An operator of insulation-foam lines needs a palletizing robot arm with its gripper. Sliced blocks arrive on a roller conveyor as stacks of loose slabs. Today two people lift each stack onto pallets, and long stacks come apart in their hands. The robot must pick up a whole stack, keep it level, turn it and set it down anywhere round its stand.

The operator runs two shifts in halls full of foam dust, at 5 to 40 °C. Its own fitters do the repairs and pay for them from their budget, so wear parts must be common sizes. A replaced drive must be set back to zero without measuring gear. This is a mid-priced machine: lasting service matters more than the lowest price. The control cabinet exists and stands apart.

| Need | Target or limit |
|---|---|
| Yearly volume | 600 |
| Reach from the swing axis | 3.15 m |
| Load on the tool flange, gripper included | 250 kg |
| Stack | 1,040 mm wide, up to 2,200 long and 600 high, 35 kg |
| Height of the stack's underside, 2.2 m from the swing axis | 500 to 2,000 mm above the floor |
| Swing | full circle, at least 80°/s |
| Turning the stack | at least 200°/s |
| Repeatability | 0.5 mm |
| Floor area for the foot | 1,500 × 1,500 mm |
| Heaviest single lift at installation | 2,000 kg |
| Power or air lost | arm and stack stay up |
| Arm's mounting, shared with other stands | eight M24 on an 800 mm circle, in pairs 15° apart about the diagonals; two 25 mm pins 770 mm apart |
| Tool flange | ISO 9409-1, 160 mm circle |
| Supplies | 400 V three-phase, air at 6 bar |

---

**What the stack asks of the arm**

The stack weighs only 35 kg, but a gripper for 2.2 m of loose slabs is heavy, so I size everything for 250 kg at the flange. The stack must stay level and turn about a vertical line. Four driven axes do that: swing, lower arm, upper arm and flange. A six-axis wrist would add two drives, and one of them would hold 250 × 9.81 × 0.26 = 640 N m all day just to stay level.

**Rods instead of motors out on the arm**

Two parallelograms of rods keep the flange level. At the worst angle the front rod's lever is 151 mm, so the payload puts 640 / 0.151 = 4.2 kN into it. A 40 × 4 mm tube, 1,350 mm between pins, buckles at about 84 kN.

The upper arm could carry its drive at the elbow. Reducer and motor weigh 92 kg, which would cost the lower arm 92 × 9.81 × 1.28 = 1.2 kN m. I put both drives in the turret's cheeks instead. A 500 mm crank and a parallel rod work the upper arm.

The arms are 1,280 and 1,350 mm long. With 160° between them they span 2,590 mm. The 300 mm shoulder offset and 260 mm flange offset bring that to 3,150.

**Why it stands on a column**

The gripper's feet hang 0.93 m below the flange. With the arm bolted to the floor, they would rise no higher than about 1.4 m. A 1,900 mm column puts the shoulder at 2,715 mm and covers the asked heights. It is folded from 8 mm plate and welded to a 1,300 mm square foot.

**Holding the arms up**

With the lower arm at 85°, the payload alone asks 250 × 9.81 × 1.28 × sin 85° = 3.1 kN m of axis 2. With the arms' own weight I estimate 8.2. The drive gives 30 N m × 201 = 6.0 kN m before losses, and I rate it at 5.3.

A balancer closes the gap. A counterweight 0.5 m behind the shoulder would weigh about a tonne and spoil the lifting limit. Two nested springs in a can pull 17.5 kN on a 287 mm lever, which is 5.0 kN m. About 3.2 remains for the motor there, and at most some 3.6, near 60°. The outer wire sees some 840 MPa, so it is shot-peened 54SiCr6 of 1,900 MPa.

Axis 3 carries 250 kg and an estimated 90 kg of wrist at 1.35 m, or 4.5 kN m. I fit the same 5.3 kN m drive, so both shoulders share spares. That leaves 0.8 for the upper arm's own overhang and the cycle's acceleration, which I have yet to work out. At 95°/s its motor turns at 3,180 rpm, of 3,500 allowed.

**A full circle with cables through the middle**

Axis 1 uses a hollow reducer of 37:1 behind a 5:1 spur stage. The cables rise through a 108 mm plastic liner and twist there, instead of dragging round the outside. The payload's inertia is 250 × 3.15² = 2,480 kg m², and I estimate that the arm doubles it. The 11 kN m peak then reaches 95°/s in about 0.75 s.

A fixed 50 mm stop pin and a 70 mm lug at 360 mm radius would take 19° out of the circle. The pin therefore rocks 23.5° to either side, and the turret meets it at 182° each way. It bends in a crash and is then replaced.

**Flange drive**

As an even block of 2.6 × 1.4 m, gripper and stack have about 180 kg m². The 81:1 drive's 2 kN m peak gives 11 rad/s², and 240°/s asks 3,240 rpm of a 4,500 rpm motor.

**Castings, pins and joints**

Base, turret, both arms, crank and parallel rod are sand-cast ductile iron. At 600 a year patterns pay and metal dies do not. The process asks for 1.5° draft, 4 mm of stock on machined faces and cores that can be shaken out. The lower arm has 14 mm walls and the upper arm 11. At the upper arm's front window the static stress is only some 20 MPa, so stiffness and casting set the wall. Link and tilt housing are cast in A356 aluminium: 10 kg at the wrist costs axis 3 another 130 N m, and at the elbow it costs axis 2 about as much.

Elbow and wrist run on taper roller pairs, 30211 and 30208. The levelling rods' eyes have sealed needle bearings on hardened pins. Those eyes are bored after welding, in a fixture that sets their distance, since nothing else levels the flange. Catalogue washers for a 40 mm pin, 42 × 66 × 1.5 mm, run beside the eyes. The gaps there are 1.6 mm wide, as 3 mm would call for washers turned to order. On the bare pin they would lie 1 mm loose all round, so a 41.8 mm ring on each boss and a collar under each pin's head centre them. Both are 1.2 mm high and stay clear of the eye. Journals and joint pins are turned and ground. Plates are laser-cut, except the two thickest, which are flame-cut; tubes are sawn.

**Holding loose slabs**

Suction would lift only the top slab, and forks would need gaps in the conveyor. A clamp with two long jaws touches every slab. Each jaw has a 63 mm air cylinder that pulls 1,682 N at 6 bar. The stack weighs 343 N, so friction of 343 / (2 × 1,682) = 0.10 holds it at rest. Once it is lifted, a hinged lip along each jaw swings 26 mm under it.

A rocker and two links keep the jaws centred. They close to 1,010 mm, stand at 1,040 on the stack and open to 1,210. The jaws are welded from thin box section. Profile rails guide them, and shims between carriages and jaws take up welding scatter.

**Wires and air**

The harness runs inside the lower arm, past the elbow and through the upper arm. The valves ride on the gripper, so only one air way and a slip ring cross the flange axis. The resolver board and the brake release board sit in the base, behind gasketed covers.

**Building and mending it**

Turret, axis 1 reducer and base are joined first and lowered onto the column's pins. The lower arm and crank go in between the cheeks, and the side drives follow from outside. Then come upper arm, parallel rod, link, balancer, wrist and levelling rods. The balancer is hung with the arm upright and two jack screws holding its piston down. Harness and gripper come last.

Main motors come off with four screws each. Their brakes come off with them, and the arm can then fall on the fitter, so lower arm and crank each need a lock to the turret's cheeks, still to be sized for as much as 8.2 kN m. A pin beside the lower arm's gauge hole, 247 mm from the shoulder, would take 8.2 / 0.247 = 33 kN across some 80 mm of air. Pins, their bosses and the pose to lock in have to be worked out. Bearings, seals, cylinders and rails are catalogue sizes; the arm and wrist reducers are built to order and should be stocked. An 8 mm pin through reamed holes sets axes 1 to 3 to zero. The flange axis has its two holes one above the other, so a gauge with two such pins, 70 mm apart, must come with each robot; it is still to be drawn. The slip ring's plug and the air hose stand in front of these holes, so both come off first, with the jaws empty and the air shut off.

**Check against the brief**

- Reach: met, 3,150 mm.
- 250 kg at the flange: met at rest on axis 2, with some 3.6 of 5.3 kN m; not shown on axis 3 until its overhang is summed, nor on either axis over a working cycle. The gripper's estimated 215 kg plus the stack uses all of it, so the gripper must be weighed.
- Stack: met on size, with 1,010 to 1,210 mm between jaws, 2,500 mm of slats and about 720 mm of height. Grip while moving is to be tested.
- Heights: met at 2.2 m, from about 350 mm to above 2,000.
- Swing: met, ±180° at 95°/s. Turning: met, 240°/s.
- Repeatability: to be tested. The spur stage's 0.3 mm of play makes 0.3 / 187.5 / 37 × 3,150 = 0.14 mm at full reach.
- Foot: met, 1,300 mm square.
- Heaviest lift: the arm's design mass is 1,650 kg and I estimate it nearer 1,800. Met on either if the gripper is lifted separately, to be weighed.
- Power or air lost: met for the arm, as the 45 N m brakes hold 9.0 kN m at the shoulder, against some 3.6 with the balancer. With broken springs the estimated 8.2 leaves under a tenth, so the arms' weight must be confirmed. Closed-centre valves trap the jaws' air; leakage is to be tested.
- Mounting: met, eight M24 on 800 mm in pairs 15° apart, and 25 mm pins 770 mm apart. Tool flange: met, eleven M12 and a pin on 160 mm. Supplies: met, 400 V motors and 6 bar cylinders.
- Zero without measuring gear: met on axes 1 to 3, and on the flange axis once its gauge exists. Common wear parts: missed in part. Bearings, seals and thrust washers are common, but those reducers, the axis 1 pinion, the balancer's springs and the cable liner are special; will the operator accept them as special spares?
- Repairs by the operator's own fitters: missed, as nothing holds the arm once a main motor is off.
- Two-shift life in dust and at 5 to 40 °C: missed in dust as long as the cable liner is open; the rest is to be tested. Price at 600 a year: not costed.

Weak spots remain. The gripper's feet never come lower than about 300 mm, so a pallet on the bare floor is out of reach. The brief stops at 500 mm; does the operator ever load lower? With the arms 20° or 160° apart, peak torque puts 13.5 / (0.5 × sin 20°) = 79 kN into the parallel rod, about what its bearings stand at rest. The controller must therefore cap axis 3 at 9 kN m there, which leaves 9 / (0.5 × sin 20°) = 53 kN, and allow the full peak only between 31° and 149°. The drive data lack this cap so far. The cable liner is open at the top and can let dust down to the boards. Foam dust burns, so a boot must close the gap between liner and cable bracket and still let the cables twist. How it closes round 25 loose cables and a hose, and what it is made of, has to be worked out. The forward buffers are only 15 mm thick and stop the arm hard, because the upper arm then comes close to the wrist motor, and the balancer's piston has just 27 mm left at 85°. Before release I must calculate whether lugs, cheeks and reducers survive a run into them at 95°/s.

**Unlocked arms and an open liner**

The model that follows still lacks the two arm locks, the liner's boot, the flange axis's gauge and axis 3's torque cap. All of these hold up its release, as does the sum for a run into the buffers.

design.py (build123d, millimetres) builds the pieces and their assembly, and ends with product, the parts list, where each made piece names the folder of its shop programs. Its other words: bodies: what moves as one, the first standing still; joins: how the copies of a body hold; joints: a tree, each at 0 in the pose drawn; stops: copies that meet at the end of a range; loops: pins that close a linkage; couples: gears, screws, belts and cables; followers: pushed along until they touch; springs: their two ends; order: each copy with the way it comes from, and how far; show: about six seconds of the product at work; stands: false if it is held, hung or bolted down; mounted: what a wall, door or bench holds; pushed: stays until it is moved on; yearly: how many are made in a year; spec: the ratings, loads, sizes and flows of such a product; drives: what moves each axis; tools: tool points with their payload; harnesses: wires and cables with their ends, holds and runs, cut to length; tolerances: datums, sizes and fits that matter, by piece. Part 1 of 6:

FILE: design.py
"""Four-axis palletizing robot, 3.15 m reach and 250 kg rating, on a pedestal, with a clamp gripper for foam blocks."""
import functools
import math
from collections import namedtuple
from math import acos, atan2, cos, degrees, hypot, pi, radians, sin, tan

from build123d import *


# ---------------------------------------------------------------- skeleton
# Each link is drawn with x forward, y to the robot's left and z up. Sizes that end in _Y count from the arm's middle plane.
SHOULDER = (300, 814.5)  # axes 2 and 3, from axis 1 and the mounting face
LOWER_ARM, UPPER_ARM, CRANK = 1280, 1350, 500
FLANGE_X, FLANGE_Z = 260, -247  # tool face, from the wrist pivot
REAR_PIVOT, FRONT_PIVOT = (-410, 150), (370, 295)  # short sides of the two levelling parallelograms
BALANCER_RISE = 290  # the balancer's lower pin, above the shoulder
BASE_YAW, ARM_YAW, AXIS_2, AXIS_3, GRIPPER_YAW = 90, -40, 56.5, 48.5, 0
RANGES = {"axis 1": (-180, 180), "axis 2": (-42, 85), "axis 3": (-20, 120), "axis 4": (-300, 300)}

STOCK, DRAFT, LEAD_IN = 4, 1.5, 0.8  # machining stock and draft of castings; chamfer of seats and shaft ends
EDGE_BREAK, BREAK_CONE = 0.5, 3  # chamfer of the cut edges that a hand meets, and the width of the cutter's cone at the face
BORING_HEAD = 100  # larger seats are circled with a finish pass
TOOLING_D = 8.5  # holes that screw the large castings to the mill's table
PITCH = {3: 0.5, 4: 0.7, 5: 0.8, 6: 1, 8: 1.25, 10: 1.5, 12: 1.75, 16: 2, 20: 2.5, 24: 3}
CLEAR = {3: 3.4, 4: 4.5, 5: 5.5, 6: 6.6, 8: 9, 10: 11, 12: 13.5, 16: 17.5, 20: 22, 24: 30}
HEAD = {3: 5.5, 4: 7, 5: 8.5, 6: 10, 8: 13, 10: 16, 12: 18, 16: 24, 20: 30, 24: 36}  # ISO 4762
KEY = {3: 2.5, 4: 3, 5: 4, 6: 5, 8: 6, 10: 8, 12: 10, 16: 14, 20: 17, 24: 19}


def polar(radius, angle, centre=(0, 0)):
    return (centre[0] + radius * cos(radians(angle)), centre[1] + radius * sin(radians(angle)))


def circle_of(d, count, start=0, centre=(0, 0)):
    return [polar(d / 2, start + 360 * k / count, centre) for k in range(count)]


def grid(us, vs):
    return [(u, v) for u in us for v in vs]


# ---------------------------------------------------------------- drives
# A reducer is measured from its output face: z0 to z1 is the case's flange
Reducer = namedtuple("Reducer", "flange body carrier bore z0 z1 top case_ring case_m carrier_ring carrier_m pilot ratio")
TURRET_REDUCER = Reducer(570, 500, 420, 138, 80, 110, 138, (536, 16, 4.25), 12, (320, 12, 15), 16, 200, 37)
ARM_REDUCER = Reducer(385, 335, 280, 44, 75, 105, 116, (360, 16, 11.25), 12, (220, 12, 15), 16, 150, 201)
WRIST_REDUCER = Reducer(204, 164, 136, 32, 16, 35, 74, (186, 12, 15), 8, (76, 8, 22.5), 12, 50, 81)
PILOT = 5  # length of the pilots on carriers, covers and motors
Motor = namedtuple("Motor", "width length spigot ring m foot shaft shaft_l key rotor")
MAIN_MOTOR = Motor(176, 255, 130, (200, 4, 45), 12, 18, 32, 58, 10, 104)
WRIST_MOTOR = Motor(130, 240, 95, (145, 4, 45), 8, 14, 22, 45, 6, 72)
MODULE, PINION_TEETH, WHEEL_TEETH, BACKLASH = 3, 25, 125, 0.15  # spur stage of axis 1
GEAR_Z, GEAR_W = 338, 30
MOTOR_1_ANGLE, MOTOR_1_Z = 128, 450
MOTOR_1 = polar(MODULE * (PINION_TEETH + WHEEL_TEETH) / 2, MOTOR_1_ANGLE)
CORD, GROOVE_W, GROOVE_DEEP = 3, 4, 2.3  # O-rings and their grooves
GAUGE_D = 8  # each axis stands at zero when a gauge pin enters a reamed hole in both its links
GAUGE_1, GAUGE_2, GAUGE_3, GAUGE_4 = (315, 0), (40, 244), (-255, -10), (17, 87)  # from each axis; for axis 4, above the tool face

# ---------------------------------------------------------------- pedestal
PEDESTAL_H = 1900
TOP_HALF, TOP_FLAT, TOP_T, TOP_STOCK = 505, 335, 47, 3
TOP_TOOLING = circle_of(560, 8, 22.5)
SHELL_HALF, SHELL_FLAT, SHELL_T, SHELL_BEND = 490, 328, 8, 16
FOOT_HALF, FOOT_T, FOOT_WINDOW = 650, 25, 800
FOOT_TOOLING = circle_of(FOOT_WINDOW + 50, 4, 0)
ANCHORS = grid((-580, 580), (-580, 0, 580)) + grid((0,), (-580, 580))
GUSSET_W, GUSSET_H, GUSSET_T = 180, 300, 15
DUCT_W, DUCT_DEEP, DUCT_LIP, DUCT_T, DUCT_Z, DUCT_L = 250, 60, 22, 1.5, 120, 1460
DUCT_LEVELS = (80, DUCT_L - 80)
DUCT_BOLTS, DUCT_SCREWS = grid((-90, 90), DUCT_LEVELS), grid((9 - DUCT_DEEP,), DUCT_LEVELS)

# ---------------------------------------------------------------- base
BASE_FRONT, BASE_REAR, BASE_HALF, PLINTH_H, BASE_TOP, BASE_CEILING = 425, -711, 420, 80, 180, 144
BASE_BOLTS = [polar(400, 45 + 90 * k + side * 7.5) for k in range(4) for side in (-1, 1)]  # eight M24 on R400
BASE_SLEEVES = [(0, -385), (0, 385)]
BOLT_PAD, BOLT_SEAT, SLEEVE_D, SLEEVE_L = 92, 50, 25, 40
SLEEVE_PLAY, SLEEVE_SLIDE = 0.1, 1  # the second pin stands in a slot: play across it, and room each way along it
BOX_FRONT, BOX_HALF, BOX_H, BOX_WALL = -356, 390, 230, 16
PLATE_HALF, PLATE_Z0, PLATE_Z1, PLATE_T, GASKET_T, GASKET_GAP = 360, 10, 198, 4, 6, 4
WINDOW_HALF, WINDOW_Z0, WINDOW_Z1 = 325, 36, 172
PLATE_SCREWS = grid((-300, -100, 100, 300), (21, 187)) + grid((-346, 346), (100,))
HATCH_X, HATCH_L, HATCH_W, HATCH_LAP, LID_T = -515, 200, 660, 26, 3
LID_SCREWS = grid((HATCH_X - 114, HATCH_X + 114), (-320, -110, 110, 320))
POWER_SOCKET, DATA_SOCKET, AIR_INLET, SMALL_SOCKETS = (120, 122), (185, 72), (-14, 67), [(-14, 148), (-14, 110)]
SMB_AT, SMB_SIZE, BRAKE_BOARD_AT, BRAKE_BOARD_SIZE, BOARD_T = (-185, 104), (150, 90), (HATCH_X, -220), (60, 130), 1.6
STANDOFF_L, BOARD_EDGE, CELL_AT, BUTTONS = 14, 5, (-43, -20), grid((0,), (-36, -12, 12, 36))
STOP_Y, STOP_Z, STOP_D, STOP_L, STOP_TAIL = 360, 120, 50, 222, 22  # the stop pin of axis 1, from its pivot; it takes a crash by bending
STOP_LEAN, STOP_SOCKET, STOP_PIVOT_D, STOP_PIVOT_L, STOP_PIVOT_END = 23.5, 80, 16, 80, -37  # it rocks over, so the turret meets it at 182 degrees each way
EARTH_SCREW, EARTH_Z, EARTH_WASHER_T = (-530, -230), 60, 0.7  # a serrated washer under the lug bites through the paint
DRAIN_ANGLE, DRAIN_Z, DRAIN_START, DRAIN_MOUTH = 120, 161, 91, 258  # the oil of axis 1 runs out through the base's neck
GAUGE_PAD_Z, LIFTING_EYE = 134, (-336, 178)
BASE_BRIDGE = (-400, 58)  # cast bridge for a cable tie

# ---------------------------------------------------------------- turret
SKIRT_R, TABLE_Z0, TABLE_Z1, GEAR_ROOF, LEDGE_Y = 290, 375, 425, 394, 388
SKIRT_Z = BASE_TOP + TURRET_REDUCER.z1
GUIDE_D, GUIDE_Z, GUIDE_L, GUIDE_T, GUIDE_RING = 122, 428, 280, 12, (176, 4, 45)  # the cables' liner through axis 1
TUBE_D, TUBE_SEAT, TUBE_COLLAR, TUBE_COLLAR_T, TUBE_L = 130, 132, 138, 4, 276  # a steel tube round the liner keeps the oil out
GUIDE_PLAY, GUIDE_SEAL_D, GUIDE_SEAL_W = 0.6, 160, 12
CARRIER_Y, CHEEK_IN_Y, CHEEK_Y, CHEEK_R, LEFT_CHEEK_R = 190, 220, 320, 250, 238
COVER_D, COVER_T, COVER_H, COVER_ROOF, COVER_RING, COVER_PILOT, COVER_SEAL = 444, 18, 40, 3, (420, 16, 11.25), 388, 398
OIL_PLUGS, PLUG_Z, PLUG_M, TURRET_PLUG = [polar(155, a) for a in (90, 160, 270)], 31, 16, (-150, -90)  # filler, level and drain
HORN = (SHOULDER[0] + REAR_PIVOT[0], SHOULDER[1] + REAR_PIVOT[1])
BALANCER_PIN = (SHOULDER[0], SHOULDER[1] + BALANCER_RISE)
CABLE_PORT, RIB_HOLE_Z, LEDGE_HOLES = (274, 530), 340, grid((-130, 158), (-362,))
BUFFER_D, BUFFER_H, BUFFER_Y, BUFFER_R, BUFFER_SET = 50, 40, 168, 200, 95  # a buffer's line and its face, from the shoulder
LOW_BUFFER_H, LOW_BUFFER_LEAD = 15, 2  # the forward buffers are stiff and stand so far proud: the arms stop short of the wrist motor and the spring guide
OVERTRAVEL, LUG_LEAN, LUG_R = 1.5, 20, 250  # lugs on lower arm and crank meet the buffers so many degrees past each end of a range
ROD_PAD_D, ROD_PAD_H, ROD_PADS = 30, 20, [(-106, (0, 175)), (-61, (42, 410))]  # parallel rod and crank meet them before the two arms stretch or fold into each other
TABLE_TOOLING, CHEEK_TOOLING = [(-55, -365), (134, -362), (400, -150), (380, 150), (-308, -20), (425, 0), (260, 165), (260, -165)], [(73, 615), (115, 484), (345, 484), (30, 900)]
BRACKET_SCREWS, BRACKET_X, BRACKET_H, BRACKET_T = grid((175,), (-14, 14)), 150, 120, 4  # cable bracket

# ---------------------------------------------------------------- pivots
EYE_W, EYE_BORE, EYE_NECK, SMALL_EYE, LARGE_EYE, THRUST_T = 40, 47, 75, 86, 104, 1.6  # the eyes take two sealed needle bearings, and the gap on each side a 1.5 washer
PIN_D, PIN_FOOT_D, PIN_FOOT_L, PIN_HEAD_D, PIN_HEAD_L = 40, 32, 32, 72, 12
WASHER_RING_D, WASHER_RING_H = 41.8, 1.2  # a ring on the boss and a collar under the pin's head centre the thrust washers
NEEDLE_W, PIN_NIPPLE = 18, (15, 0)  # grease goes in through the pin, between the bearings
EYE_STACK = EYE_W / 2 + THRUST_T  # from a pin's boss to the middle of its rod
REAR_ROD_Y, FRONT_ROD_Y, BALANCER_Y = 378, 176, 312.5
ROD_TUBE, ROD_WALL = 40, 4
FORK_IN_Y, FORK_Y, FORK_BORE, ROD_EYE_R, ROD_EYE_Y = 34, 64, 50, 62, 26  # both ends of the parallel rod
FORK_LOCK, WRIST_LOCK = -36, (0, -126)  # the screws that lock the fork pins and the wrist shaft
Bearing = namedtuple("Bearing", "bore outside width")
ELBOW_BEARING, WRIST_BEARING = Bearing(55, 100, 22.75), Bearing(40, 80, 19.75)  # 30211 and 30208
ROD_BEARING, CRANK_BEARING = Bearing(40, 80, 23), Bearing(55, 100, 25)  # NUP 2208 and NU 2211
RING_PRESS = 0.04  # off the seat of each outer ring
HUB_Y, ELBOW_SEAT_Y, EAR_IN_Y, EAR_Y = 110, 76, 118, 180
JOURNAL_D, EAR_CORE, ELBOW_SEAL_D, ELBOW_SEAL_W = 95, 80, 110, 10  # a journal passes ear and seal with its bearing's cone on it
RING_NUT_M, RING_NUT_D, RING_NUT_W = 90, 120, 16  # KM18
CRANK_JOURNAL_D, CRANK_COLLAR_D, CRANK_TRACK_D = 75, 84, 70  # the bearing's inner ring passes the seal, which runs on the track behind it
ELBOW_SPACER_D, SPACER_SEAL_D, SPACER_SEAL_Y = 40, 52, 60
LINK_IN_Y, LINK_SEAT_Y, LINK_END_Y, LINK_Y, LINK_CAP_H = 235, 247, 325, 345, 27
NOSE_Y, NOSE_SEAT_Y, WRIST_EAR_Y, WALL_IN_Y, WALL_Y, WRIST_SHAFT_D = 72, 43, 80, 94, 150, 60
CRANK_IN_Y, ARM_FOOT_Y, CRANK_SEAT_Y, THROAT_Y = 150, 144, 92, 82

# ---------------------------------------------------------------- arms: (place along it, from, to, half width)
LOWER_ROWS = [(20, -140, 150, 138), (160, -78, 205, 138), (320, -58, 214, 136), (550, -60, 195, 128), (800, -72, 165, 126),
              (980, -84, 138, 138), (1110, -93, 117, 163), (1220, -95, 102, 172)]
UPPER_ROWS = [(-490, -45, 62, 58), (-400, -15, 145, 60), (-290, 48, 238, 62), (-170, 112, 298, 64), (-40, 134, 297, 65), (130, 122, 270, 65),
              (360, 92, 236, 65), (640, 46, 185, 65), (950, -8, 124, 65), (1200, -48, 76, 65), (1345, -58, 52, 65)]
LOWER_WALL, UPPER_WALL = 14, 11
UPPER_WINDOWS = [((-20, 232), (150, 208)), ((432, 172), (600, 146))]
WINDOW_R, HAND_HOLE, HAND_HOLE_R, HAND_RIM_X = 36, (590, 665), 36, -70
LOWER_BRIDGES, BRIDGE_R, TIE_BAR_R, BRIDGE_SLANT = [(30, 380), (-10, 900)], 10, 6, 0.7  # cast bars for cable ties; in the arm they are thinner than its wall
CLAMP_PITCH, CLAMP_BORE, CLAMP_H, CLAMP_PAD_Y, CLAMP_SEAT_Y = 33, 18, 24, 68, 48  # the harness's clamps inside the upper arm
ARM_CLAMPS = {(327, 190): 57, (1118, 37): 68}  # place, and slant of the two screws
PROBE_D = 18  # a hole in the far wall lets a gauge reach the front clamp's seat
CLAMP_SCREWS = [circle_of(CLAMP_PITCH, 2, slant, at) for at, slant in ARM_CLAMPS.items()]
LOWER_TOOLING, UPPER_TOOLING = [*[polar(156, a) for a in (200, 250, 290, 340)], (-35, 1190), (45, 1190)], [(-290, 140), *CLAMP_SCREWS[0], *CLAMP_SCREWS[1]]
CRANK_TOOLING, ROD_TOOLING = [polar(166, a) for a in (0, 100, 260)] + [(-395, -20)], grid((0,), (160, LOWER_ARM / 2, LOWER_ARM - 160))

# ---------------------------------------------------------------- wrist
DISC_D, DISC_T, DISC_RECESS = 210, 35, 100  # tool flange to ISO 9409-1-160-11-M12
TOOL_PIN, *TOOL_SCREWS = circle_of(160, 12)
DRUM_R, MOTOR_4_Z = 112, -104
WRIST_PLUG, WRIST_DRAIN, DRAIN_M = (0, -126), (0, 27), 10  # filler in the housing, drain in the reducer's flange
DISC_PIN, DISC_SEAT = (-58, 0), 21  # dowel to the reducer's carrier, and the level of the screw heads
DRUM_Z = FLANGE_Z + DISC_T + WRIST_REDUCER.z1
UNION_D, UNION_CORE, UNION_H, UNION_PIN_R = 300, 200, 80, 130
TORQUE_PIN_D, TORQUE_PIN_L, TORQUE_PIN_Z = 16, 140, -130  # it holds the union's stator against the drag of its seals, in a radial slot whose floor keeps it in
UNION_SCREWS, UNION_SEAT = TOOL_SCREWS[2::6], -67  # two of the flange's threads hold the union alone
GRIPPER_SCREWS = [at for at in TOOL_SCREWS if at not in UNION_SCREWS]
MAST_X, MAST_T, MAST_W, MAST_TOP, MAST_CLAMP_Y = 340, 6, 30, 210, 20
MAST_SCREWS = grid((MAST_X,), (155, 182))
HOUSING_TOOLING, FLOOR_TOOLING = [(85, -45), (170, -80), (275, -80)], grid((122,), (-72, -28, 28, 72))

# ---------------------------------------------------------------- balancer, from its upper eye down
CAN_D, CAN_WALL, CAN_TOP, CAN_L, CAN_SPIGOT = 203, 5, -75, 660, 10
HEAD_SPIGOT, HEAD_T, JACK_HOLES = 28, 5, grid((-80, 80), (0,))  # two M12 screws push the piston down while the balancer is hung
CAN_SCREW_Z, CAN_SCREWS = CAN_TOP - 16, 6
CAN_EYE_R, CAN_EYE_T, CAN_NIPPLE = 68, 2 * (LINK_Y - BALANCER_Y), (0, 15)
PULL_ROD_D, PULL_ROD_BORE, PULL_ROD_Z, PULL_ROD_L, PISTON_T = 75, 60, 85, 760, 18  # with the arm upright the piston stays 12 short of the head
PISTON_SPIGOT, PISTON_RING_D, PISTON_RING_T, PISTON_RING_W = 25, CAN_D - 2 * CAN_WALL - 1, 2.5, 5.6
CROSS_PIN_D, CROSS_PIN_L, CROSS_PIN_Z = 20, 80, 28
SPRINGS = {"outer": (19, 189, 11), "inner": (14, 140, 15.5)}  # wire, outside, active coils; wound to opposite hands, and preset under the press before fitting
SPRING_FREE = 765  # 37 N/mm: 6.4 kN with the arm upright, 17.5 kN at 85 degrees
SPRING_WIRE = "54SiCr6, 1900 MPa"  # the ends are ground, and the coils shot-peened
SPRING_GUIDE_D, SPRING_GUIDE_WALL, SPRING_GUIDE_L, PISTON_SEAT = 108, 4, 255, 12  # a tube and a step on the piston centre the inner spring
BALANCER_SPAN = (LOWER_ARM * sin(radians(AXIS_2)), LOWER_ARM * cos(radians(AXIS_2)) - BALANCER_RISE)
SPRING_SEAT = CAN_TOP - CAN_L + CAN_SPIGOT
SPRING_FITTED = PULL_ROD_Z + PULL_ROD_L + PISTON_SEAT - hypot(*BALANCER_SPAN) - SPRING_SEAT
PISTON_RING_Z = PISTON_SPIGOT + PISTON_SEAT + PISTON_T / 2

# ---------------------------------------------------------------- gripper, from the tool face; the jaws close along x
DECK_X0, DECK_X1, DECK_HALF, DECK_T = -400, 500, 350, 8
DECK_Z = -UNION_H - DECK_T
TRUSS_FOOT, TRUSS_CROWN, TRUSS_TOP, TRUSS_T, TRUSS_BAY = 680, 415, 36, 5, 280
HUB_D, HUB_T, HUBS = 62, 10, grid((-40, 270), (-18,))
RIB_X, RIB_H = 170, 70
BAR_W, BAR_H, BAR_SCREWS = 30, 76, [-360, -160, 50, 260, 460]
SKIM, SHIM_T = 1, 1  # milled off the deck's lands, the rails' seats and the pads; shims under the pads
BAR_Y, BAR_Z = DECK_HALF - 1 - BAR_W / 2, DECK_Z + SKIM
BAR_YS, DECK_TOOLING = (-BAR_Y, BAR_Y), grid((-350, -150, 210, 350), (-250, 250))
GUIDE_LEVEL, RAIL_L, RAIL_PITCH, RAIL_HOLES, GUIDE_H, CARRIAGE_SPAN, CARRIAGE_HOLES = -138, 400, 60, 7, 40, 160, 35  # size 25 guides
RAIL_W, PAD_T, BEAM, BEAM_WALL, END_CAP_T = 23, 10, 80, 2, 2
PAD_STACK = SHIM_T + PAD_T - SKIM
Carrier = namedtuple("Carrier", "way rail_x carriage_x rail_y out x0 x1")  # the left one runs inside the bridge, the right one outside
LEFT, RIGHT = Carrier(-1, -180, -150, BAR_Y - BAR_W / 2 + SKIM, -1, -770, -20), Carrier(1, 280, 250, BAR_Y + BAR_W / 2 - SKIM, 1, 105, 735)
HANGER_X, HANGER_W, HANGER_FOOT, BRACE_LEVELS = 650, 140, -755, (-550, -728)
JAW_HALF, JAW_RAIL, JAW_WALL, JAW_LEVELS = 1312, (40, 50), 1.5, (-325, -550, -710, -858)
JAW_X = HANGER_X - HANGER_W / 2 - JAW_RAIL[0] / 2
POST_W, POST_DEEP, POST_T, POST_Z0, POST_Z1, POST_WINDOW = 62, 45, 2, -900, -297, 28
SLAT, SLAT_WALL, SLAT_PITCH, SLATS, SLAT_Z0, SLAT_Z1 = 20, 1, 155, 17, -928, -250
AirCylinder = namedtuple("AirCylinder", "bore stroke width body cap screws m collar collar_l rod shoulder thread thread_l")  # ISO 15552
JAW_CYLINDER, LIP_CYLINDER = AirCylinder(63, 100, 75, 221, 40.5, 56.5, 8, 45, 27, 20, 37, 16, 32), AirCylinder(80, 80, 95, 208, 42, 72, 10, 45, 33, 25, 46, 20, 40)
LUG_X, LUG_W, LUG_T, JAW_OUT = 330, 110, 12, 15  # on a stack the jaws stand 15 short of their stops
ROCKER_AT, ROCKER_R, ROCKER_Z, ROCKER_T, SHOULDER_L = (0, -120), 90, -184, 8, 10  # a rocker and two links keep the jaws centred
ROCKER_X = JAW_CYLINDER.stroke / 2 - JAW_OUT  # the rocker stands square at half stroke
ROCKER_ANGLE, JAW_LINK = degrees(acos(ROCKER_X / ROCKER_R)), HANGER_X + ROCKER_X
LIP_X, LIP_Z, LIP_TURN, LIP_HINGES, HINGE_T, SHELF_T, SHELF_HALF, CLEVIS_L = 540, -790, 45, (-1150, -700, 410, 700, 1150), 8, 10, 65, 80
LIP_LEVER = LIP_CYLINDER.stroke / 2 / tan(radians(LIP_TURN / 2))
# From its hinge, inward and up: the lip reaches 26 under the stack, and swings out until it is no lower than the slats' feet.
LIP_ROOT, LIP_TOP, LIP_W, LIP_T, LIP_WALL, LIP_HALF = -4, SLAT_Z0 - 4 - LIP_Z, 50, 10, 1.5, 1262
KNUCKLE_T, HINGE_BORE, HINGE_PLAY = 10, 12.3, 1
SHELF_Z = JAW_LEVELS[2] - JAW_RAIL[1] / 2
TANK_X, TANK_D, TANK_L, TANK_SCREWS, TANK_PAD_T = -700, 96, 340, grid((-30, 30), (-130, 130)), 8
STAPLE_L, STAPLE_H, STAPLE_T = 40, 12, 6  # welded bridges for cable ties
VALVES_AT, VALVES_SIZE, VALVE_SCREWS = (130, 262), (200, 70, 50), grid((-92, 92), (0,))


# ================================================================ shapes that many pieces use
def spot(axis, u, v, level):
    """The point at (u, v) on the plane that crosses an axis at a level."""
    return Vector({"X": (level, u, v), "Y": (u, level, v), "Z": (u, v, level)}[axis])


def facing(side, level, at=(0, 0)):
    """A place on a face that looks toward a side, such as "-Y"."""
    axis = side[1]
    return Plane(spot(axis, *at, level), x_dir=spot(axis, 1, 0, 0), z_dir=spot(axis, 0, 0, int(side[0] + "1"))).location


def outline(rounds, axis="Z", level=0, inset=0):
    """The face inside arcs (u, v, radius), taken anticlockwise, and their common tangents. A negative radius is a hollow."""
    rounds = [(u, v, r - inset) for u, v, r in rounds]
    pairs = list(zip(rounds, rounds[1:] + rounds[:1]))
    normals = [degrees(atan2(b[1] - a[1], b[0] - a[0]) - acos((a[2] - b[2]) / hypot(b[0] - a[0], b[1] - a[1]))) for a, b in pairs]
    edges = []
    for k, (a, b) in enumerate(pairs):
        start, end = normals[k - 1], normals[k]
        turn = (end - start) % 360 if a[2] > 0 else -((start - end) % 360)
        arc = [spot(axis, *polar(a[2], angle, a), level) for angle in (start, start + turn / 2, end)]
        edges += [Edge.make_three_point_arc(*arc), Edge.make_line(arc[2], spot(axis, *polar(b[2], end, b), level))]
    return Face(Wire(edges))


def corners(points):
    """The arcs that round the corners (u, v, radius) of an anticlockwise polygon."""
    rounds = []
    for a, b, c in zip(points[-1:] + points[:-1], points, points[1:] + points[:1]):
        heading = degrees(atan2(b[1] - a[1], b[0] - a[0]))
        turn = (degrees(atan2(c[1] - b[1], c[0] - b[0])) - heading + 180) % 360 - 180
        radius = b[2] if turn > 0 else -b[2]
        rounds.append((*polar(radius / cos(radians(turn / 2)), heading + turn / 2 + 90, b), radius))
    return rounds


def oblong(u0, u1, v0, v1, r):
    return [(u0 + r, v0 + r, r), (u1 - r, v0 + r, r), (u1 - r, v1 - r, r), (u0 + r, v1 - r, r)]


def slab(rounds, axis, root, *ends, edge=0, draft=DRAFT):
    """A cast wall, pad or pocket: the outline at the root, drafted toward one end or two, where the edge is rounded."""
    with BuildPart() as wall:
        loft([outline(rounds, axis, level, abs(level - root) * tan(radians(draft))) for level in sorted((root, *ends))], ruled=True)
        if edge:
            along = Axis((0, 0, 0), spot(axis, 0, 0, 1))
            fillet([e for end in ends for e in wall.edges().filter_by_position(along, end - 0.01, end + 0.01)], edge)
    return wall.part


def spun(points, axis="Z", at=(0, 0)):
    """A body of revolution through (radius, level); a third number rounds that corner."""
    with BuildPart() as body:
        with BuildSketch(Plane(spot(axis, *at, 0), x_dir=spot(axis, 1, 0, 0), z_dir=spot(axis, 1, 0, 0).cross(spot(axis, 0, 0, 1)))) as section:
            with BuildLine():
                Polyline(*[p[:2] for p in points], close=True)
            make_face()
            for p in points:
                if len(p) == 3:
                    fillet(section.vertices().sort_by_distance((p[0], p[1], 0))[0], p[2])
        revolve(axis=Axis(spot(axis, *at, 0), spot(axis, 0, 0, 1)))
    return body.part


def boss(axis, at, radius, root, end, edge=3, draft=DRAFT):
    """A round cast boss or cored hole with this radius at its end."""
    corner = (radius, end, edge) if edge else (radius, end)
    return spun([(0, root), (radius + abs(end - root) * tan(radians(draft)), root), corner, (0, end)], axis, at)


def tie_bar(axis, at, half):
    """A cast bar across a hollow, slanted toward the axis along which the cables run."""
    slant = (spot(axis, 0, 0, BRIDGE_SLANT) + Vector(0, 1, 0)).normalized()
    with BuildPart() as bar:
        with Locations(Plane(spot("Y", *at, 0), z_dir=slant)):
            Cylinder(TIE_BAR_R, 2 * half / slant.Y)
    return bar.part


def limb(rows, axis, bevel, radius, wall=0):
    """An arm's flowing body, or with a wall the room in it: flat sides, bevelled corners and crowned backs that give the draft."""
    sections = []
    for level, lo, hi, half in rows:
        deep, wide = bevel[0] * (hi - lo), bevel[1] * half
        crown = (half - wide) / 16
        side = [(hi - crown, half - wide, radius), (hi - deep, half, radius), (lo + deep, half, radius), (lo + crown, half - wide, radius)] if deep else [(hi - crown, half, radius), (lo + crown, half, radius)]
        rounds = corners([(hi, 0, 120), *side, (lo, 0, 120), *[(u, -y, r) for u, y, r in reversed(side)]])
        sections.append(outline(rounds if axis == "Z" else [(-y, u, r) for u, y, r in rounds], axis, level, wall))
    with BuildPart() as body:
        loft(sections)
    return body.part


def prism(rounds, axis, start, end):
    with BuildPart() as body:
        extrude(outline(rounds, axis, start), amount=end - start, dir=spot(axis, 0, 0, 1))
    return body.part


# A machined feature, cut from one side between two levels. Kinds: face, flat (a rectangle, d is its two sizes), land (a flat between two walls), step (a face round a pilot),
# bore (clearance), seat (a fit, with a lead-in), groove (for an O-ring, d is its middle), spot, drill, way (drilled into another), ream, tap, port (tapped right through),
# slot (between two places), break (a chamfer round each outline of a face that passes nearest to one of the places; d is the cutter's cone), and bevel (that chamfer round a boss).
# cored: the hole that is there before, or the pilot. pitch: of a fine thread.
Cut = namedtuple("Cut", "name kind side d top bottom at cored pitch", defaults=([(0, 0)], 0, 0))
TAP_RUN_OUT = 3  # pitches of drilled hole under a thread


def broken(name, side, level, *places, cone=BREAK_CONE):
    return Cut(name, "break", side, cone, level, level - int(side[0] + "1") * EDGE_BREAK, places)


def both_edges(t, *places):
    return [broken("edges", side, level, *places) for side, level in (("+Z", t), ("-Z", 0))]


def bevelled(name, side, d, level, at=(0, 0)):
    return Cut(name, "bevel", side, d, level, level - int(side[0] + "1") * BREAK_CONE / 2, [at])


def rims(all_faces, cut):
    """The outlines that a break follows, each with whether it lies round a hole."""
    plane = Plane(facing(cut.side, cut.top))
    found = [(wire, wire in face.inner_wires()) for face in all_faces.filter_by(plane) if plane.contains(face.center(), 0.01) for wire in face.wires()]
    return [min(found, key=lambda rim: rim[0].distance_to(spot(cut.side[1], *at, cut.top))) for at in cut.at]


def machine(cuts, turns=(0,)):
    """Takes the features off the part that is being built, once for each turn about z."""
    for cut in cuts:
        if cut.kind == "break":
            chamfer([edge for wire, _ in rims(faces(), cut) for edge in wire.edges()], EDGE_BREAK)
            continue
        if cut.kind == "slot":
            add(prism([(*at, cut.d / 2) for at in cut.at], cut.side[1], cut.top, cut.bottom), mode=Mode.SUBTRACT)
            continue
        deep, places = abs(cut.top - cut.bottom), [Rot(0, 0, turn) * facing(cut.side, cut.top, at) for turn in turns for at in cut.at]
        if cut.kind in ("flat", "land"):
            with Locations(*places):
                Box(*cut.d, deep, align=(Align.CENTER, Align.CENTER, Align.MAX), mode=Mode.SUBTRACT)
            continue
        r = cut.d / 2
        section = [(0, 0), (r, 0), (r, -deep), (0, -deep)]
        if cut.kind == "seat":
            section[1:2] = [(r + LEAD_IN, 0), (r, -LEAD_IN)]
        if cut.kind == "bevel":
            section = [(r - EDGE_BREAK, 0), (r - EDGE_BREAK + 2 * deep, 0), (r - EDGE_BREAK + deep, -deep)]
        if cut.kind == "step":
            section = [(cut.cored / 2, 0), (r, 0), (r, -deep), (cut.cored / 2, -deep)]
        if cut.kind == "groove":
            section = [(r - GROOVE_W / 2, 0), (r + GROOVE_W / 2, 0), (r + GROOVE_W / 2, -deep), (r - GROOVE_W / 2, -deep)]
        if cut.kind == "tap":
            pitch = cut.pitch or PITCH[cut.d]
            core, floor = r - pitch / 2, -deep - TAP_RUN_OUT * pitch
            section[3:] = [(core, -deep), (core, floor), (0, floor - 0.6 * core)]
        if cut.kind in ("ream", "way"):
            section[3] = (0, -deep - 0.6 * r)
        tool = spun(section)
        with Locations(*places):
            add(tool, mode=Mode.SUBTRACT)


def pin_seat(side, level, at, face=84):
    """The boss face, bore and thread that take a rod pin."""
    out = int(side[0] + "1")
    floor, top = level - out * (PIN_FOOT_L + 1), level + out * WASHER_RING_H
    return [Cut("pin boss", "face", side, face, level + out * STOCK, top, [at]),
            Cut("washer's ring", "step", side, face, top, level, [at], WASHER_RING_D),
            Cut("pin seat", "seat", side, PIN_FOOT_D, top, floor, [at]),
            Cut("pin screw", "tap", side, 12, floor, floor - out * 25, [at])]


def stop_lug(angle, root, *ends):
    """A wedge that points away from the shoulder; either flank lies flat on a buffer."""
    flank = [(r, BUFFER_SET / cos(radians(LUG_LEAN)) - r * tan(radians(LUG_LEAN))) for r in (150, LUG_R)]
    return slab(corners([(*polar(across, angle + 90, polar(r, angle)), 6) for r, across in [(r, -half) for r, half in flank] + flank[::-1]]), "Y", root, *ends, edge=2)


SIDES = (("-Y", -1), ("+Y", 1))


# ================================================================ castings and forgings
PLINTH = [(BASE_FRONT - 290, 290 - BASE_HALF, 290), (BASE_FRONT - 290, BASE_HALF - 290, 290), (-290, BASE_HALF - 80, 70), (-440, 300, 70), (-440, -300, 70), (-290, 80 - BASE_HALF, 70)]


@functools.cache
def base_room():
    """The plinth's hollow underside, the connector box's inside, its tunnel and the dome under the reducer."""
    with BuildPart() as room:
        add(slab([(x, y, r - 24) for x, y, r in PLINTH if x > BOX_FRONT], "Z", -STOCK, PLINTH_H - 24, edge=10))
        for at in BASE_BOLTS + BASE_SLEEVES:
            add(slab([(*at, 30), (1.25 * at[0], 1.25 * at[1], 12)], "Z", PLINTH_H, -10), mode=Mode.SUBTRACT)
        add(slab(oblong(BASE_REAR + 22, BOX_FRONT - BOX_WALL, BOX_WALL - BOX_HALF, BOX_HALF - BOX_WALL, 24), "Z", BOX_WALL, BOX_H - 20, edge=8))
        add(slab(oblong(-WINDOW_HALF, WINDOW_HALF, WINDOW_Z0, WINDOW_Z1, 20), "X", BASE_REAR + 40, BASE_REAR - 60, draft=0))
        add(slab(oblong(HATCH_X - HATCH_L / 2, HATCH_X + HATCH_L / 2, -HATCH_W / 2, HATCH_W / 2, 20), "Z", BOX_H - 40, BOX_H + 50))
        add(slab(oblong(-420, -120, -130, 130, 30), "Z", BOX_WALL + 2, 128, edge=20))
        add(spun([(0, -50), (340, -50), (346, -STOCK), (338, 62, 12), (280, 104, 30), (226, 120, 12), (218, BASE_CEILING - STOCK, 8), (72, BASE_CEILING - STOCK, 8), (68, BASE_TOP + 50), (0, BASE_TOP + 50)]))
        add(boss("Z", EARTH_SCREW, 14, 0, EARTH_Z, draft=5), mode=Mode.SUBTRACT)
        x, top = BASE_BRIDGE
        add(prism(oblong(x - 40, x + 40, 0, top, 12), "Y", -BRIDGE_R, BRIDGE_R), mode=Mode.SUBTRACT)
        add(prism(oblong(x - 22, x + 22, BOX_WALL + 4, top - 16, 8), "Y", -20, 20))
    return room.part


def stop_socket():
    """The stop pin's pocket, whose leaning ends it lies against."""
    sections = []
    for z, lean_z, half_w in ((-38, 18, 26), (22, 22, 27.5), (STOP_SOCKET + 10, STOP_SOCKET + 10, 29.3)):
        half_l = lean_z * tan(radians(STOP_LEAN)) + STOP_D / 2 / cos(radians(STOP_LEAN)) + 0.05
        sections.append(outline(oblong(-half_l, half_l, STOP_Y - half_w, STOP_Y + half_w, half_w - 4), "Z", STOP_Z + z))
    with BuildPart() as pocket:
        loft(sections, ruled=True)
    return pocket.part


@functools.cache
def base_skin():
    with BuildPart() as base:
        add(slab(PLINTH, "Z", -STOCK, PLINTH_H, edge=16))
        add(spun([(0, 60), (390, 60), (388, 72), (296, 126, 40), (262, 136, 12), (256, BASE_TOP + STOCK), (0, BASE_TOP + STOCK)]))
        add(slab(oblong(BASE_REAR + 3, BOX_FRONT, -BOX_HALF, BOX_HALF, 26), "Z", -STOCK, BOX_H - 3, edge=16))
        add(slab(oblong(-PLATE_HALF - 4, PLATE_HALF + 4, PLATE_Z0 - 4, PLATE_Z1 + 4, 12), "X", BASE_REAR + 20, BASE_REAR, edge=2))  # pad for the connector plate
        add(slab(oblong(HATCH_X - 128, HATCH_X + 128, -360, 360, 26), "Z", BOX_H - 12, BOX_H + STOCK))
        add(slab(oblong(-410, -150, -152, 152, 45), "Z", 40, 148, edge=30))  # hump over the tunnel
        for a, b in zip(BASE_BOLTS[::2], BASE_BOLTS[1::2]):
            add(slab([(*a, 50), (*b, 50)], "Z", 60, BOLT_PAD, edge=8, draft=12))
        for side in (-1, 1):  # ribs between the box and the plinth, with the lifting eyes
            add(slab([(-384, 62, 12), (-304, 62, 12), (*LIFTING_EYE, 27), (-384, 193, 12)], "Y", side * 368, side * 354, side * 382, edge=6, draft=0))
        add(slab(oblong(-88, 88, STOP_Y - 47, STOP_Y + 47, 42), "Z", 60, STOP_Z + STOP_SOCKET, edge=5))
        add(slab(oblong(240, 335, -44, 44, 8), "Z", 90, GAUGE_PAD_Z, edge=3))  # pad for the gauge of axis 1, and its ramp
        add(prism(corners([(325, 70, 2), (392, 70, 2), (325, 132, 2)]), "Y", -38, 38))
        add(stop_socket(), mode=Mode.SUBTRACT)
        for at in BASE_BOLTS:
            add(boss("Z", at, 21, 110, BOLT_SEAT + STOCK), mode=Mode.SUBTRACT)
    return base.part


@functools.cache
def base_casting():
    with BuildPart() as base:
        add(base_skin())
        add(base_room(), mode=Mode.SUBTRACT)
    return base.part


BASE_CUTS = [
    Cut("mounting face", "flat", "-Z", (1150, 850), -STOCK, 0, [(-143, 0)]),
    broken("foot's edge", "-Z", 0, (BASE_FRONT, 0)),
    Cut("screw face", "face", "-Z", 370, BASE_CEILING - STOCK, BASE_CEILING, cored=136),
    Cut("carrier screws", "drill", "-Z", CLEAR[16], BASE_CEILING, BASE_TOP + STOCK + 1, circle_of(*TURRET_REDUCER.carrier_ring)),
    Cut("locating pin", "ream", "-Z", SLEEVE_D, 0, SLEEVE_L / 2 + 2, BASE_SLEEVES[:1]),
    Cut("locating slot", "slot", "-Z", SLEEVE_D + SLEEVE_PLAY, 0, SLEEVE_L / 2 + 2, [(x, y + s * SLEEVE_SLIDE) for x, y in BASE_SLEEVES[1:] for _, s in SIDES]),
    Cut("lid face", "flat", "+Z", (260, 724), BOX_H + STOCK, BOX_H, [(HATCH_X, 0)]),
    broken("hatch's edges", "+Z", BOX_H, (HATCH_X, HATCH_W / 2), (HATCH_X, BOX_HALF)),
    Cut("reducer face", "face", "+Z", 524, BASE_TOP + STOCK, BASE_TOP, cored=136),
    broken("neck's edge", "+Z", BASE_TOP, (BASE_FRONT, 0)),
    Cut("carrier pilot", "seat", "+Z", TURRET_REDUCER.pilot, BASE_TOP, BASE_TOP - PILOT - 1, cored=136),
    Cut("seal seat", "seat", "+Z", GUIDE_SEAL_D, BASE_TOP - PILOT - 1, BASE_TOP - PILOT - 1 - GUIDE_SEAL_W, cored=136),
    Cut("bolt pockets", "bore", "+Z", 52, 100, BOLT_SEAT, BASE_BOLTS),
    broken("pockets' edges", "+Z", BOLT_PAD, *BASE_BOLTS, cone=15),
    Cut("bolt holes", "drill", "+Z", CLEAR[24], BOLT_SEAT, -0.5, BASE_BOLTS),
    Cut("lid screws", "tap", "+Z", 6, BOX_H, BOX_H - 11, LID_SCREWS),
    Cut("stop pin's pivot", "drill", "+Y", STOP_PIVOT_D, STOP_Y + 46, STOP_Y + STOP_PIVOT_END - 1, [(0, STOP_Z)]),
    Cut("earth screw", "tap", "+Z", 6, EARTH_Z, EARTH_Z - 14, [EARTH_SCREW]),
    Cut("gauge hole", "ream", "+Z", GAUGE_D, GAUGE_PAD_Z, GAUGE_PAD_Z - 16, [GAUGE_1]),
    *[Cut("lifting eyes", "drill", side, 18, s * 383, s * 348, [LIFTING_EYE]) for side, s in SIDES],
    Cut("plate screws", "tap", "-X", 6, BASE_REAR, BASE_REAR + 14, PLATE_SCREWS)]
DRAIN_CUTS = [Cut("sump", "way", "+Z", 12, BASE_TOP - PILOT - 1, DRAIN_Z, [(DRAIN_START, 0)]),
              Cut("oil way", "way", "+X", PLUG_M - 1.5, DRAIN_MOUTH + 3, DRAIN_START - 2, [(0, DRAIN_Z)]),
              Cut("drain plug", "tap", "+X", PLUG_M, DRAIN_MOUTH + 3, DRAIN_MOUTH - 16, [(0, DRAIN_Z)], pitch=1.5)]


def make_base():
    with BuildPart() as base:
        add(base_casting())
        machine(BASE_CUTS)
        machine(DRAIN_CUTS, [DRAIN_ANGLE])
    return base.part


MOTOR_BOSS_R, COVER_BOSS_R = 118, COVER_D / 2 + 2
BUFFER_SEAT, LOW_BUFFER_SEAT = BUFFER_SET + BUFFER_H, BUFFER_SET - LOW_BUFFER_LEAD + LOW_BUFFER_H
BUFFERS = [*[("+Z", SHOULDER[1] - LOW_BUFFER_SEAT, (SHOULDER[0] + BUFFER_R, s * BUFFER_Y)) for s in (1, -1)],  # side, level and place: axes 2 and 3 forward, then backward
           *[(side, SHOULDER[0] - s * BUFFER_SEAT, (s * BUFFER_Y, SHOULDER[1] + s * BUFFER_R)) for side, s in (("+X", 1), ("-X", -1))]]


def buffer_block(points, s):
    """It stands in from a cheek; its corners count from the shoulder."""
    return slab(corners([(SHOULDER[0] + x, SHOULDER[1] + z, 5) for x, z in points]), "Y", s * 262, s * (BUFFER_Y - BUFFER_D / 2), edge=3, draft=0)


@functools.cache
def turret_casting():
    ring, hollow, face = (*SHOULDER, CHEEK_R), (*SHOULDER, -210), CHEEK_Y - STOCK
    pockets = {-1: [(66, 454, 24), (434, 454, 24), (490, 680, 13), hollow, (180, 1012, 13), (-100, 960, 26), (-130, 630, -172)],
               1: [(68, 454, 24), (366, 454, 24), (446, 634, 12), hollow, (86, 728, 12)]}  # inside the cheeks
    with BuildPart() as turret:
        add(slab([(0, -3, 321), (385, -227, 97), (330, 221, 97)], "Z", TABLE_Z0 + 12, TABLE_Z0, TABLE_Z1, edge=10))
        add(boss("Z", (0, 0), SKIRT_R, TABLE_Z0 + 10, SKIRT_Z - STOCK))
        rib = slab(oblong(SKIRT_R - 14, SKIRT_R + 12, -24, 24, 9), "Z", TABLE_Z0 + 5, SKIRT_Z + 6, edge=4)
        with PolarLocations(0, 16, TURRET_REDUCER.case_ring[2]):
            add(rib)
        add(boss("Z", MOTOR_1, MOTOR_BOSS_R, TABLE_Z0 + 4, MOTOR_1_Z + STOCK, draft=4))
        add(boss("Z", (0, 0), 110, MOTOR_1_Z + 10, TABLE_Z1, edge=0), mode=Mode.SUBTRACT)
        add(boss("Z", (0, 0), 104, TABLE_Z1 - 10, GUIDE_Z + STOCK, draft=10))
        add(slab(corners([(-155, -LEDGE_Y, 14), (180, -LEDGE_Y, 14), (215, -270, 14), (-195, -230, 14)]), "Z", 390, 366, 414, edge=6))  # ledge for stop blocks
        add(slab(oblong(-35, 35, -384, -335, 10), "Z", 380, 285, edge=5))  # stop lug
        add(slab(oblong(-30, 30, -350, -SKIRT_R + 10, 8), "Z", 380, SKIRT_Z + 6, edge=5))  # its web
        add(slab([(438, 424, 42), ring, (*HORN, 60), (-130, 630, -150), (62, 424, 42)], "Y", -CHEEK_IN_Y - 10, -face, edge=26))
        add(slab([(438, 424, 42), ring, (*HORN, 60), (-130, 630, -150), (62, 424, 42)], "Y", -CHEEK_IN_Y - 10, -CHEEK_IN_Y, edge=6))
        add(slab([(365, 424, 42), (*SHOULDER, LEFT_CHEEK_R), (62, 424, 42)], "Y", CHEEK_IN_Y + 10, face, edge=10))
        add(slab([(365, 424, 42), (*SHOULDER, LEFT_CHEEK_R), (62, 424, 42)], "Y", CHEEK_IN_Y + 10, CHEEK_IN_Y, edge=6))
        add(boss("Y", HORN, 38, -290, EYE_STACK - REAR_ROD_Y - STOCK, draft=14))
        add(boss("Y", HORN, 22, -350, -LEDGE_Y, edge=0))  # stands on the mill's table, level with the ledge, until it is cut off
        add(slab([(*BALANCER_PIN, 50), (160, 960, 30), (335, 990, 30)], "Y", 250, CHEEK_IN_Y + 3, 282, edge=10))
        add(slab(oblong(SHOULDER[0] - 34, SHOULDER[0] + 34, BALANCER_PIN[1], BALANCER_PIN[1] + 51, 6), "Y", 252, CHEEK_IN_Y + 4, 281, edge=2))  # foot for the mill's table
        add(boss("Y", BALANCER_PIN, 38, 270, BALANCER_Y - EYE_STACK + STOCK))
        add(buffer_block([(166, -205), (230, -165), (230, -LOW_BUFFER_SEAT), (166, -LOW_BUFFER_SEAT)], 1))
        add(buffer_block([(-205, 110), (-165, 110), (-BUFFER_SEAT, 165), (-BUFFER_SEAT, 230), (-165, 230)], 1))
        add(buffer_block([(BUFFER_SEAT, -230), (195, -230), (230, -165), (230, -LOW_BUFFER_SEAT), (170, -LOW_BUFFER_SEAT), (BUFFER_SEAT, -170)], -1))
        add(slab(oblong(48, 98, 590, 640, 10), "Y", -300, -CHEEK_Y - 2, edge=3))  # pad for a bracket
        for _, s in SIDES:
            add(boss("Y", SHOULDER, COVER_BOSS_R, s * 295, s * (CHEEK_Y + STOCK), edge=0))
            add(spun([(0, s * 200), (ARM_REDUCER.body / 2 - STOCK, s * 200), (ARM_REDUCER.body / 2 - STOCK, s * (CARRIER_Y + ARM_REDUCER.z0 + STOCK)),
                      (COVER_PILOT / 2 - 6, s * (CARRIER_Y + ARM_REDUCER.z0 + STOCK), 3), (COVER_PILOT / 2 - STOCK, s * 330), (0, s * 330)], "Y", SHOULDER), mode=Mode.SUBTRACT)
            add(slab(pockets[s], "Y", s * CHEEK_IN_Y, s * 288, edge=6, draft=2), mode=Mode.SUBTRACT)
            add(slab([(CABLE_PORT[0] - 28, CABLE_PORT[1], 28), (CABLE_PORT[0] + 28, CABLE_PORT[1], 28)], "Y", s * 330, s * 280, draft=3), mode=Mode.SUBTRACT)
        add(slab(oblong(-292, -240, 850, 910, 12), "X", 560, 524, edge=4, draft=5), mode=Mode.SUBTRACT)  # notch for the calibration tool
        add(boss("Y", HORN, 11, -LEDGE_Y - 5, EYE_STACK - REAR_ROD_Y + 19), mode=Mode.SUBTRACT)
        add(boss("Y", BALANCER_PIN, 11, 300, BALANCER_Y - EYE_STACK - 19), mode=Mode.SUBTRACT)
        add(spun([(0, 270), (TURRET_REDUCER.body / 2 - STOCK, 270), (TURRET_REDUCER.body / 2 - 5.5, 330, 5), (266, 342, 8), (266, GEAR_ROOF, 14), (TUBE_D / 2 - STOCK, GEAR_ROOF), (TUBE_D / 2 - 6, 450), (0, 450)]), mode=Mode.SUBTRACT)
        add(boss("Z", MOTOR_1, 45, 328, MOTOR_1_Z + 10, edge=0, draft=0.5), mode=Mode.SUBTRACT)
        add(spun([(0, TABLE_Z0 + 12), (58, TABLE_Z0 + 12, 4), (59, MOTOR_1_Z + 10), (0, MOTOR_1_Z + 10)], "Z", MOTOR_1), mode=Mode.SUBTRACT)
    return turret.part

def cheek_cuts(side, s):
    seat = s * (CARRIER_Y + ARM_REDUCER.z0)
    return [Cut("cover face", "face", side, COVER_D + 10, s * (CHEEK_Y + STOCK), s * CHEEK_Y, [SHOULDER], COVER_PILOT - 12),
            bevelled("cover face's edge", side, 2 * COVER_BOSS_R, s * CHEEK_Y, SHOULDER),
            Cut("cover pilot and flange room", "seat", side, COVER_PILOT, s * CHEEK_Y, seat, [SHOULDER], COVER_PILOT - 12),
            Cut("flange face", "face", side, COVER_PILOT - 30, seat + s * STOCK, seat, [SHOULDER], ARM_REDUCER.body - 10),
            Cut("reducer seat", "seat", side, ARM_REDUCER.body, seat, s * (CHEEK_IN_Y - 1), [SHOULDER], ARM_REDUCER.body - 10),
            Cut("reducer screws", "tap", side, 12, seat, seat - s * 26, circle_of(*ARM_REDUCER.case_ring, SHOULDER)),
            Cut("cover screws", "tap", side, 8, s * CHEEK_Y, s * (CHEEK_Y - 20), circle_of(*COVER_RING, SHOULDER))]


TURRET_CUTS = [
    Cut("reducer face", "face", "-Z", 600, SKIRT_Z - STOCK, SKIRT_Z, cored=486),
    bevelled("skirt's edge", "-Z", 2 * SKIRT_R, SKIRT_Z),
    Cut("reducer seat", "seat", "-Z", TURRET_REDUCER.body, SKIRT_Z, SKIRT_Z + 30, cored=488),
    Cut("tube seat", "seat", "-Z", TUBE_SEAT, GEAR_ROOF, GUIDE_Z + STOCK + 1, cored=116),
    Cut("reducer screws", "tap", "-Z", 12, SKIRT_Z, SKIRT_Z + 26, circle_of(*TURRET_REDUCER.case_ring)),
    Cut("motor face", "face", "+Z", 240, MOTOR_1_Z + STOCK, MOTOR_1_Z, [MOTOR_1], 116),
    bevelled("motor face's edge", "+Z", 2 * MOTOR_BOSS_R, MOTOR_1_Z, MOTOR_1),
    Cut("motor seat", "seat", "+Z", MAIN_MOTOR.spigot, MOTOR_1_Z, MOTOR_1_Z - PILOT - 1, [MOTOR_1], 116),
    Cut("motor screws", "tap", "+Z", 12, MOTOR_1_Z, MOTOR_1_Z - 26, circle_of(*MAIN_MOTOR.ring, MOTOR_1)),
    Cut("guide face", "face", "+Z", 212, GUIDE_Z + STOCK, GUIDE_Z, cored=116),
    Cut("tube's collar", "bore", "+Z", TUBE_COLLAR + 1, GUIDE_Z, GUIDE_Z - TUBE_COLLAR_T, cored=116),
    Cut("guide screws", "tap", "+Z", 6, GUIDE_Z, GUIDE_Z - 15, circle_of(*GUIDE_RING)),
    Cut("foot on the horn", "face", "-Y", 50, -LEDGE_Y, EYE_STACK - REAR_ROD_Y - STOCK, [HORN], 20),
    *cheek_cuts("-Y", -1), *pin_seat("-Y", EYE_STACK - REAR_ROD_Y, HORN),
    Cut("threads for stop blocks", "tap", "-Y", 20, -LEDGE_Y - 1, 33 - LEDGE_Y, [(-80, 390), (105, 390)]),
    Cut("thread for a bracket", "tap", "-Y", 16, -CHEEK_Y - 2, -CHEEK_Y + 14, [(73, 615)]),
    *cheek_cuts("+Y", 1), *pin_seat("+Y", BALANCER_Y - EYE_STACK, BALANCER_PIN),
    Cut("oil hole", "port", "+Z", PLUG_M, TABLE_Z1, GEAR_ROOF - 4, [TURRET_PLUG], pitch=1.5),
    Cut("bracket screws", "tap", "+Z", 8, TABLE_Z1, TABLE_Z1 - 18, BRACKET_SCREWS),
    *[Cut("buffers", "tap", side, 10, level, level - int(side[0] + "20"), [at]) for side, level, at in BUFFERS],
    Cut("threads in the ledge", "tap", "+Z", 8, 414, 398, LEDGE_HOLES),
    Cut("gauge hole of axis 1", "ream", "+Z", GAUGE_D, TABLE_Z1, TABLE_Z0 - 4, [GAUGE_1]),
    *[Cut("gauge holes of axes 2 and 3", "ream", side, GAUGE_D, top, bottom, [(SHOULDER[0] + x, SHOULDER[1] + z)])
      for side, top, bottom, (x, z) in (("+Y", 283, CHEEK_IN_Y - 1, GAUGE_2), ("-Y", -CHEEK_Y, -284, GAUGE_3))],
    Cut("tooling", "drill", "+Z", TOOLING_D, TABLE_Z1 + 1, 360, TABLE_TOOLING),
    Cut("tooling", "drill", "-Y", TOOLING_D, -330, 330, CHEEK_TOOLING)]
RIB_CUTS = [Cut("threads in the ribs", "tap", "+X", 8, SKIRT_R + 12, SKIRT_R - 1, [(0, RIB_HOLE_Z)])]
RIB_TURNS = [TURRET_REDUCER.case_ring[2] + 22.5 * k for k in range(16) if k != 12]  # one rib lies in the stop lug's web


def make_turret():
    with BuildPart() as turret:
        add(turret_casting())
        machine(TURRET_CUTS)
        machine(RIB_CUTS, RIB_TURNS)
    return turret.part


@functools.cache
def gearbox_cover_casting():
    with BuildPart() as cover:
        add(spun([(34, COVER_ROOF), (174, COVER_ROOF, 3), (178, -PILOT), (COVER_D / 2 - 0.3, -PILOT), (COVER_D / 2, COVER_ROOF), (COVER_D / 2 - 1, 24, 8), (126, 26, 4), (120, COVER_H + STOCK), (36, COVER_H + STOCK)]))
        for at in OIL_PLUGS:
            add(boss("Z", at, 17, 20, PLUG_Z, edge=2, draft=10))
    return cover.part


COVER_CUTS = [
    Cut("joint face and pilot", "step", "-Z", COVER_D + 6, -PILOT, 0, cored=COVER_PILOT - 0.06),
    Cut("O-ring groove", "groove", "-Z", COVER_SEAL, 0, GROOVE_DEEP),
    Cut("motor face", "face", "+Z", 250, COVER_H + STOCK, COVER_H, cored=66),
    Cut("motor seat", "seat", "+Z", MAIN_MOTOR.spigot, COVER_H, COVER_H - PILOT - 1, cored=66),
    Cut("motor screws", "tap", "+Z", 12, COVER_H, COVER_H - 26, circle_of(*MAIN_MOTOR.ring)),
    Cut("screw seats", "spot", "+Z", 18, 26, COVER_T, circle_of(*COVER_RING)),
    Cut("screw holes", "drill", "-Z", CLEAR[8], 0, 25, circle_of(*COVER_RING)),
    Cut("oil holes", "port", "+Z", PLUG_M, PLUG_Z, -1, OIL_PLUGS, pitch=1.5)]


def make_gearbox_cover():
    with BuildPart() as cover:
        add(gearbox_cover_casting())
        machine(COVER_CUTS)
    return cover.part


@functools.cache
def lower_arm_skin():
    with BuildPart() as arm:
        add(limb(LOWER_ROWS, "Z", (0.19, 0.6), 30))
        add(spun([(0, -ARM_FOOT_Y + 3), (171, -ARM_FOOT_Y + 3, 8), (175, 0), (170, 172, 7), (143, 172, 4), (141, CARRIER_Y + STOCK), (0, CARRIER_Y + STOCK)], "Y"))
        add(boss("Y", (0, 0), 75, -130, -ARM_FOOT_Y - STOCK))
        add(slab([(0, LOWER_ARM, 92), (8, 1130, 70)], "Y", 0, -EAR_Y + 3, EAR_Y - 3, edge=16))
        add(slab([(-58, 250, 14), (-90, 205, 16), (-90, 142, 16), (-48, 150, 12)], "Y", 0, -50, 102, edge=6))  # stop ledge on the back
        add(stop_lug(RANGES["axis 2"][1] + OVERTRAVEL - LUG_LEAN, 125, CARRIER_Y - 1))
        x, (y, z) = ROD_PADS[1]
        add(slab(oblong(x, x + 14, z - 22, z + 22, 5), "Y", 0, -8, y + 18, edge=3, draft=0.6))  # seat of the upper pad
        add(slab([(0, z, HAND_HOLE_R + 20) for z in HAND_HOLE], "X", -54, HAND_RIM_X, edge=4, draft=12))  # rim
        add(boss("Y", (0, 0), 42, -160, -CRANK_SEAT_Y - STOCK), mode=Mode.SUBTRACT)
        for _, s in SIDES:
            add(boss("Y", (0, LOWER_ARM), 68, s * 160, s * (EAR_Y + STOCK)))
            add(boss("Y", (0, LOWER_ARM), EAR_CORE / 2, s * 190, s * (EAR_IN_Y - 5)), mode=Mode.SUBTRACT)
    return arm.part


@functools.cache
def lower_arm_room():
    with BuildPart() as room:
        add(limb(LOWER_ROWS, "Z", (0.19, 0.6), 30, LOWER_WALL))
        add(prism(corners([(-60, 100, 20), (100, 100, 20), (128, 200, 20), (200, 330, 20), (200, 950, 20), (100, 1170, 20), (-100, 1170, 20), (-200, 950, 20), (-200, 330, 20)]), "X", -200, 300), mode=Mode.INTERSECT)
        add(prism(corners([(-THROAT_Y, -230, 10), (136, -230, 10), (136, 165, 100), (-THROAT_Y, 165, 100)]), "X", -230, 270))  # lower throat
        add(prism(corners([(-EAR_IN_Y, 1080, 75), (EAR_IN_Y, 1080, 75), (EAR_IN_Y, 1430, 10), (-EAR_IN_Y, 1430, 10)]), "X", -160, 180))  # fork
        add(prism([(0, z, HAND_HOLE_R) for z in HAND_HOLE], "X", -130, 0))
        add(prism([(0, z, HAND_HOLE_R + 7) for z in HAND_HOLE], "X", HAND_RIM_X + LOWER_WALL, 0))  # the wall follows the rim
        x, (y, z) = ROD_PADS[1]
        add(slab(oblong(x + LOWER_WALL, 0, z - 15, z + 15, 10), "Y", 0, -8, y + 11, edge=3, draft=0.6))  # and the upper pad's seat
        for bridge in LOWER_BRIDGES:
            add(tie_bar("Z", bridge, 145), mode=Mode.SUBTRACT)
    return room.part


@functools.cache
def lower_arm_casting():
    with BuildPart() as arm:
        add(lower_arm_skin())
        add(lower_arm_room(), mode=Mode.SUBTRACT)
    return arm.part


def carrier_cuts(side, s):
    """The face, pilot and threads for the output of an arm reducer."""
    return [Cut("carrier face", "face", side, 288, s * (CARRIER_Y + STOCK), s * CARRIER_Y),
            bevelled("carrier face's edge", side, 282, s * CARRIER_Y),
            Cut("carrier pilot", "seat", side, ARM_REDUCER.pilot, s * CARRIER_Y, s * (CARRIER_Y - PILOT - 1)),
            Cut("carrier screws", "tap", side, 16, s * CARRIER_Y, s * (CARRIER_Y - 28), circle_of(*ARM_REDUCER.carrier_ring))]
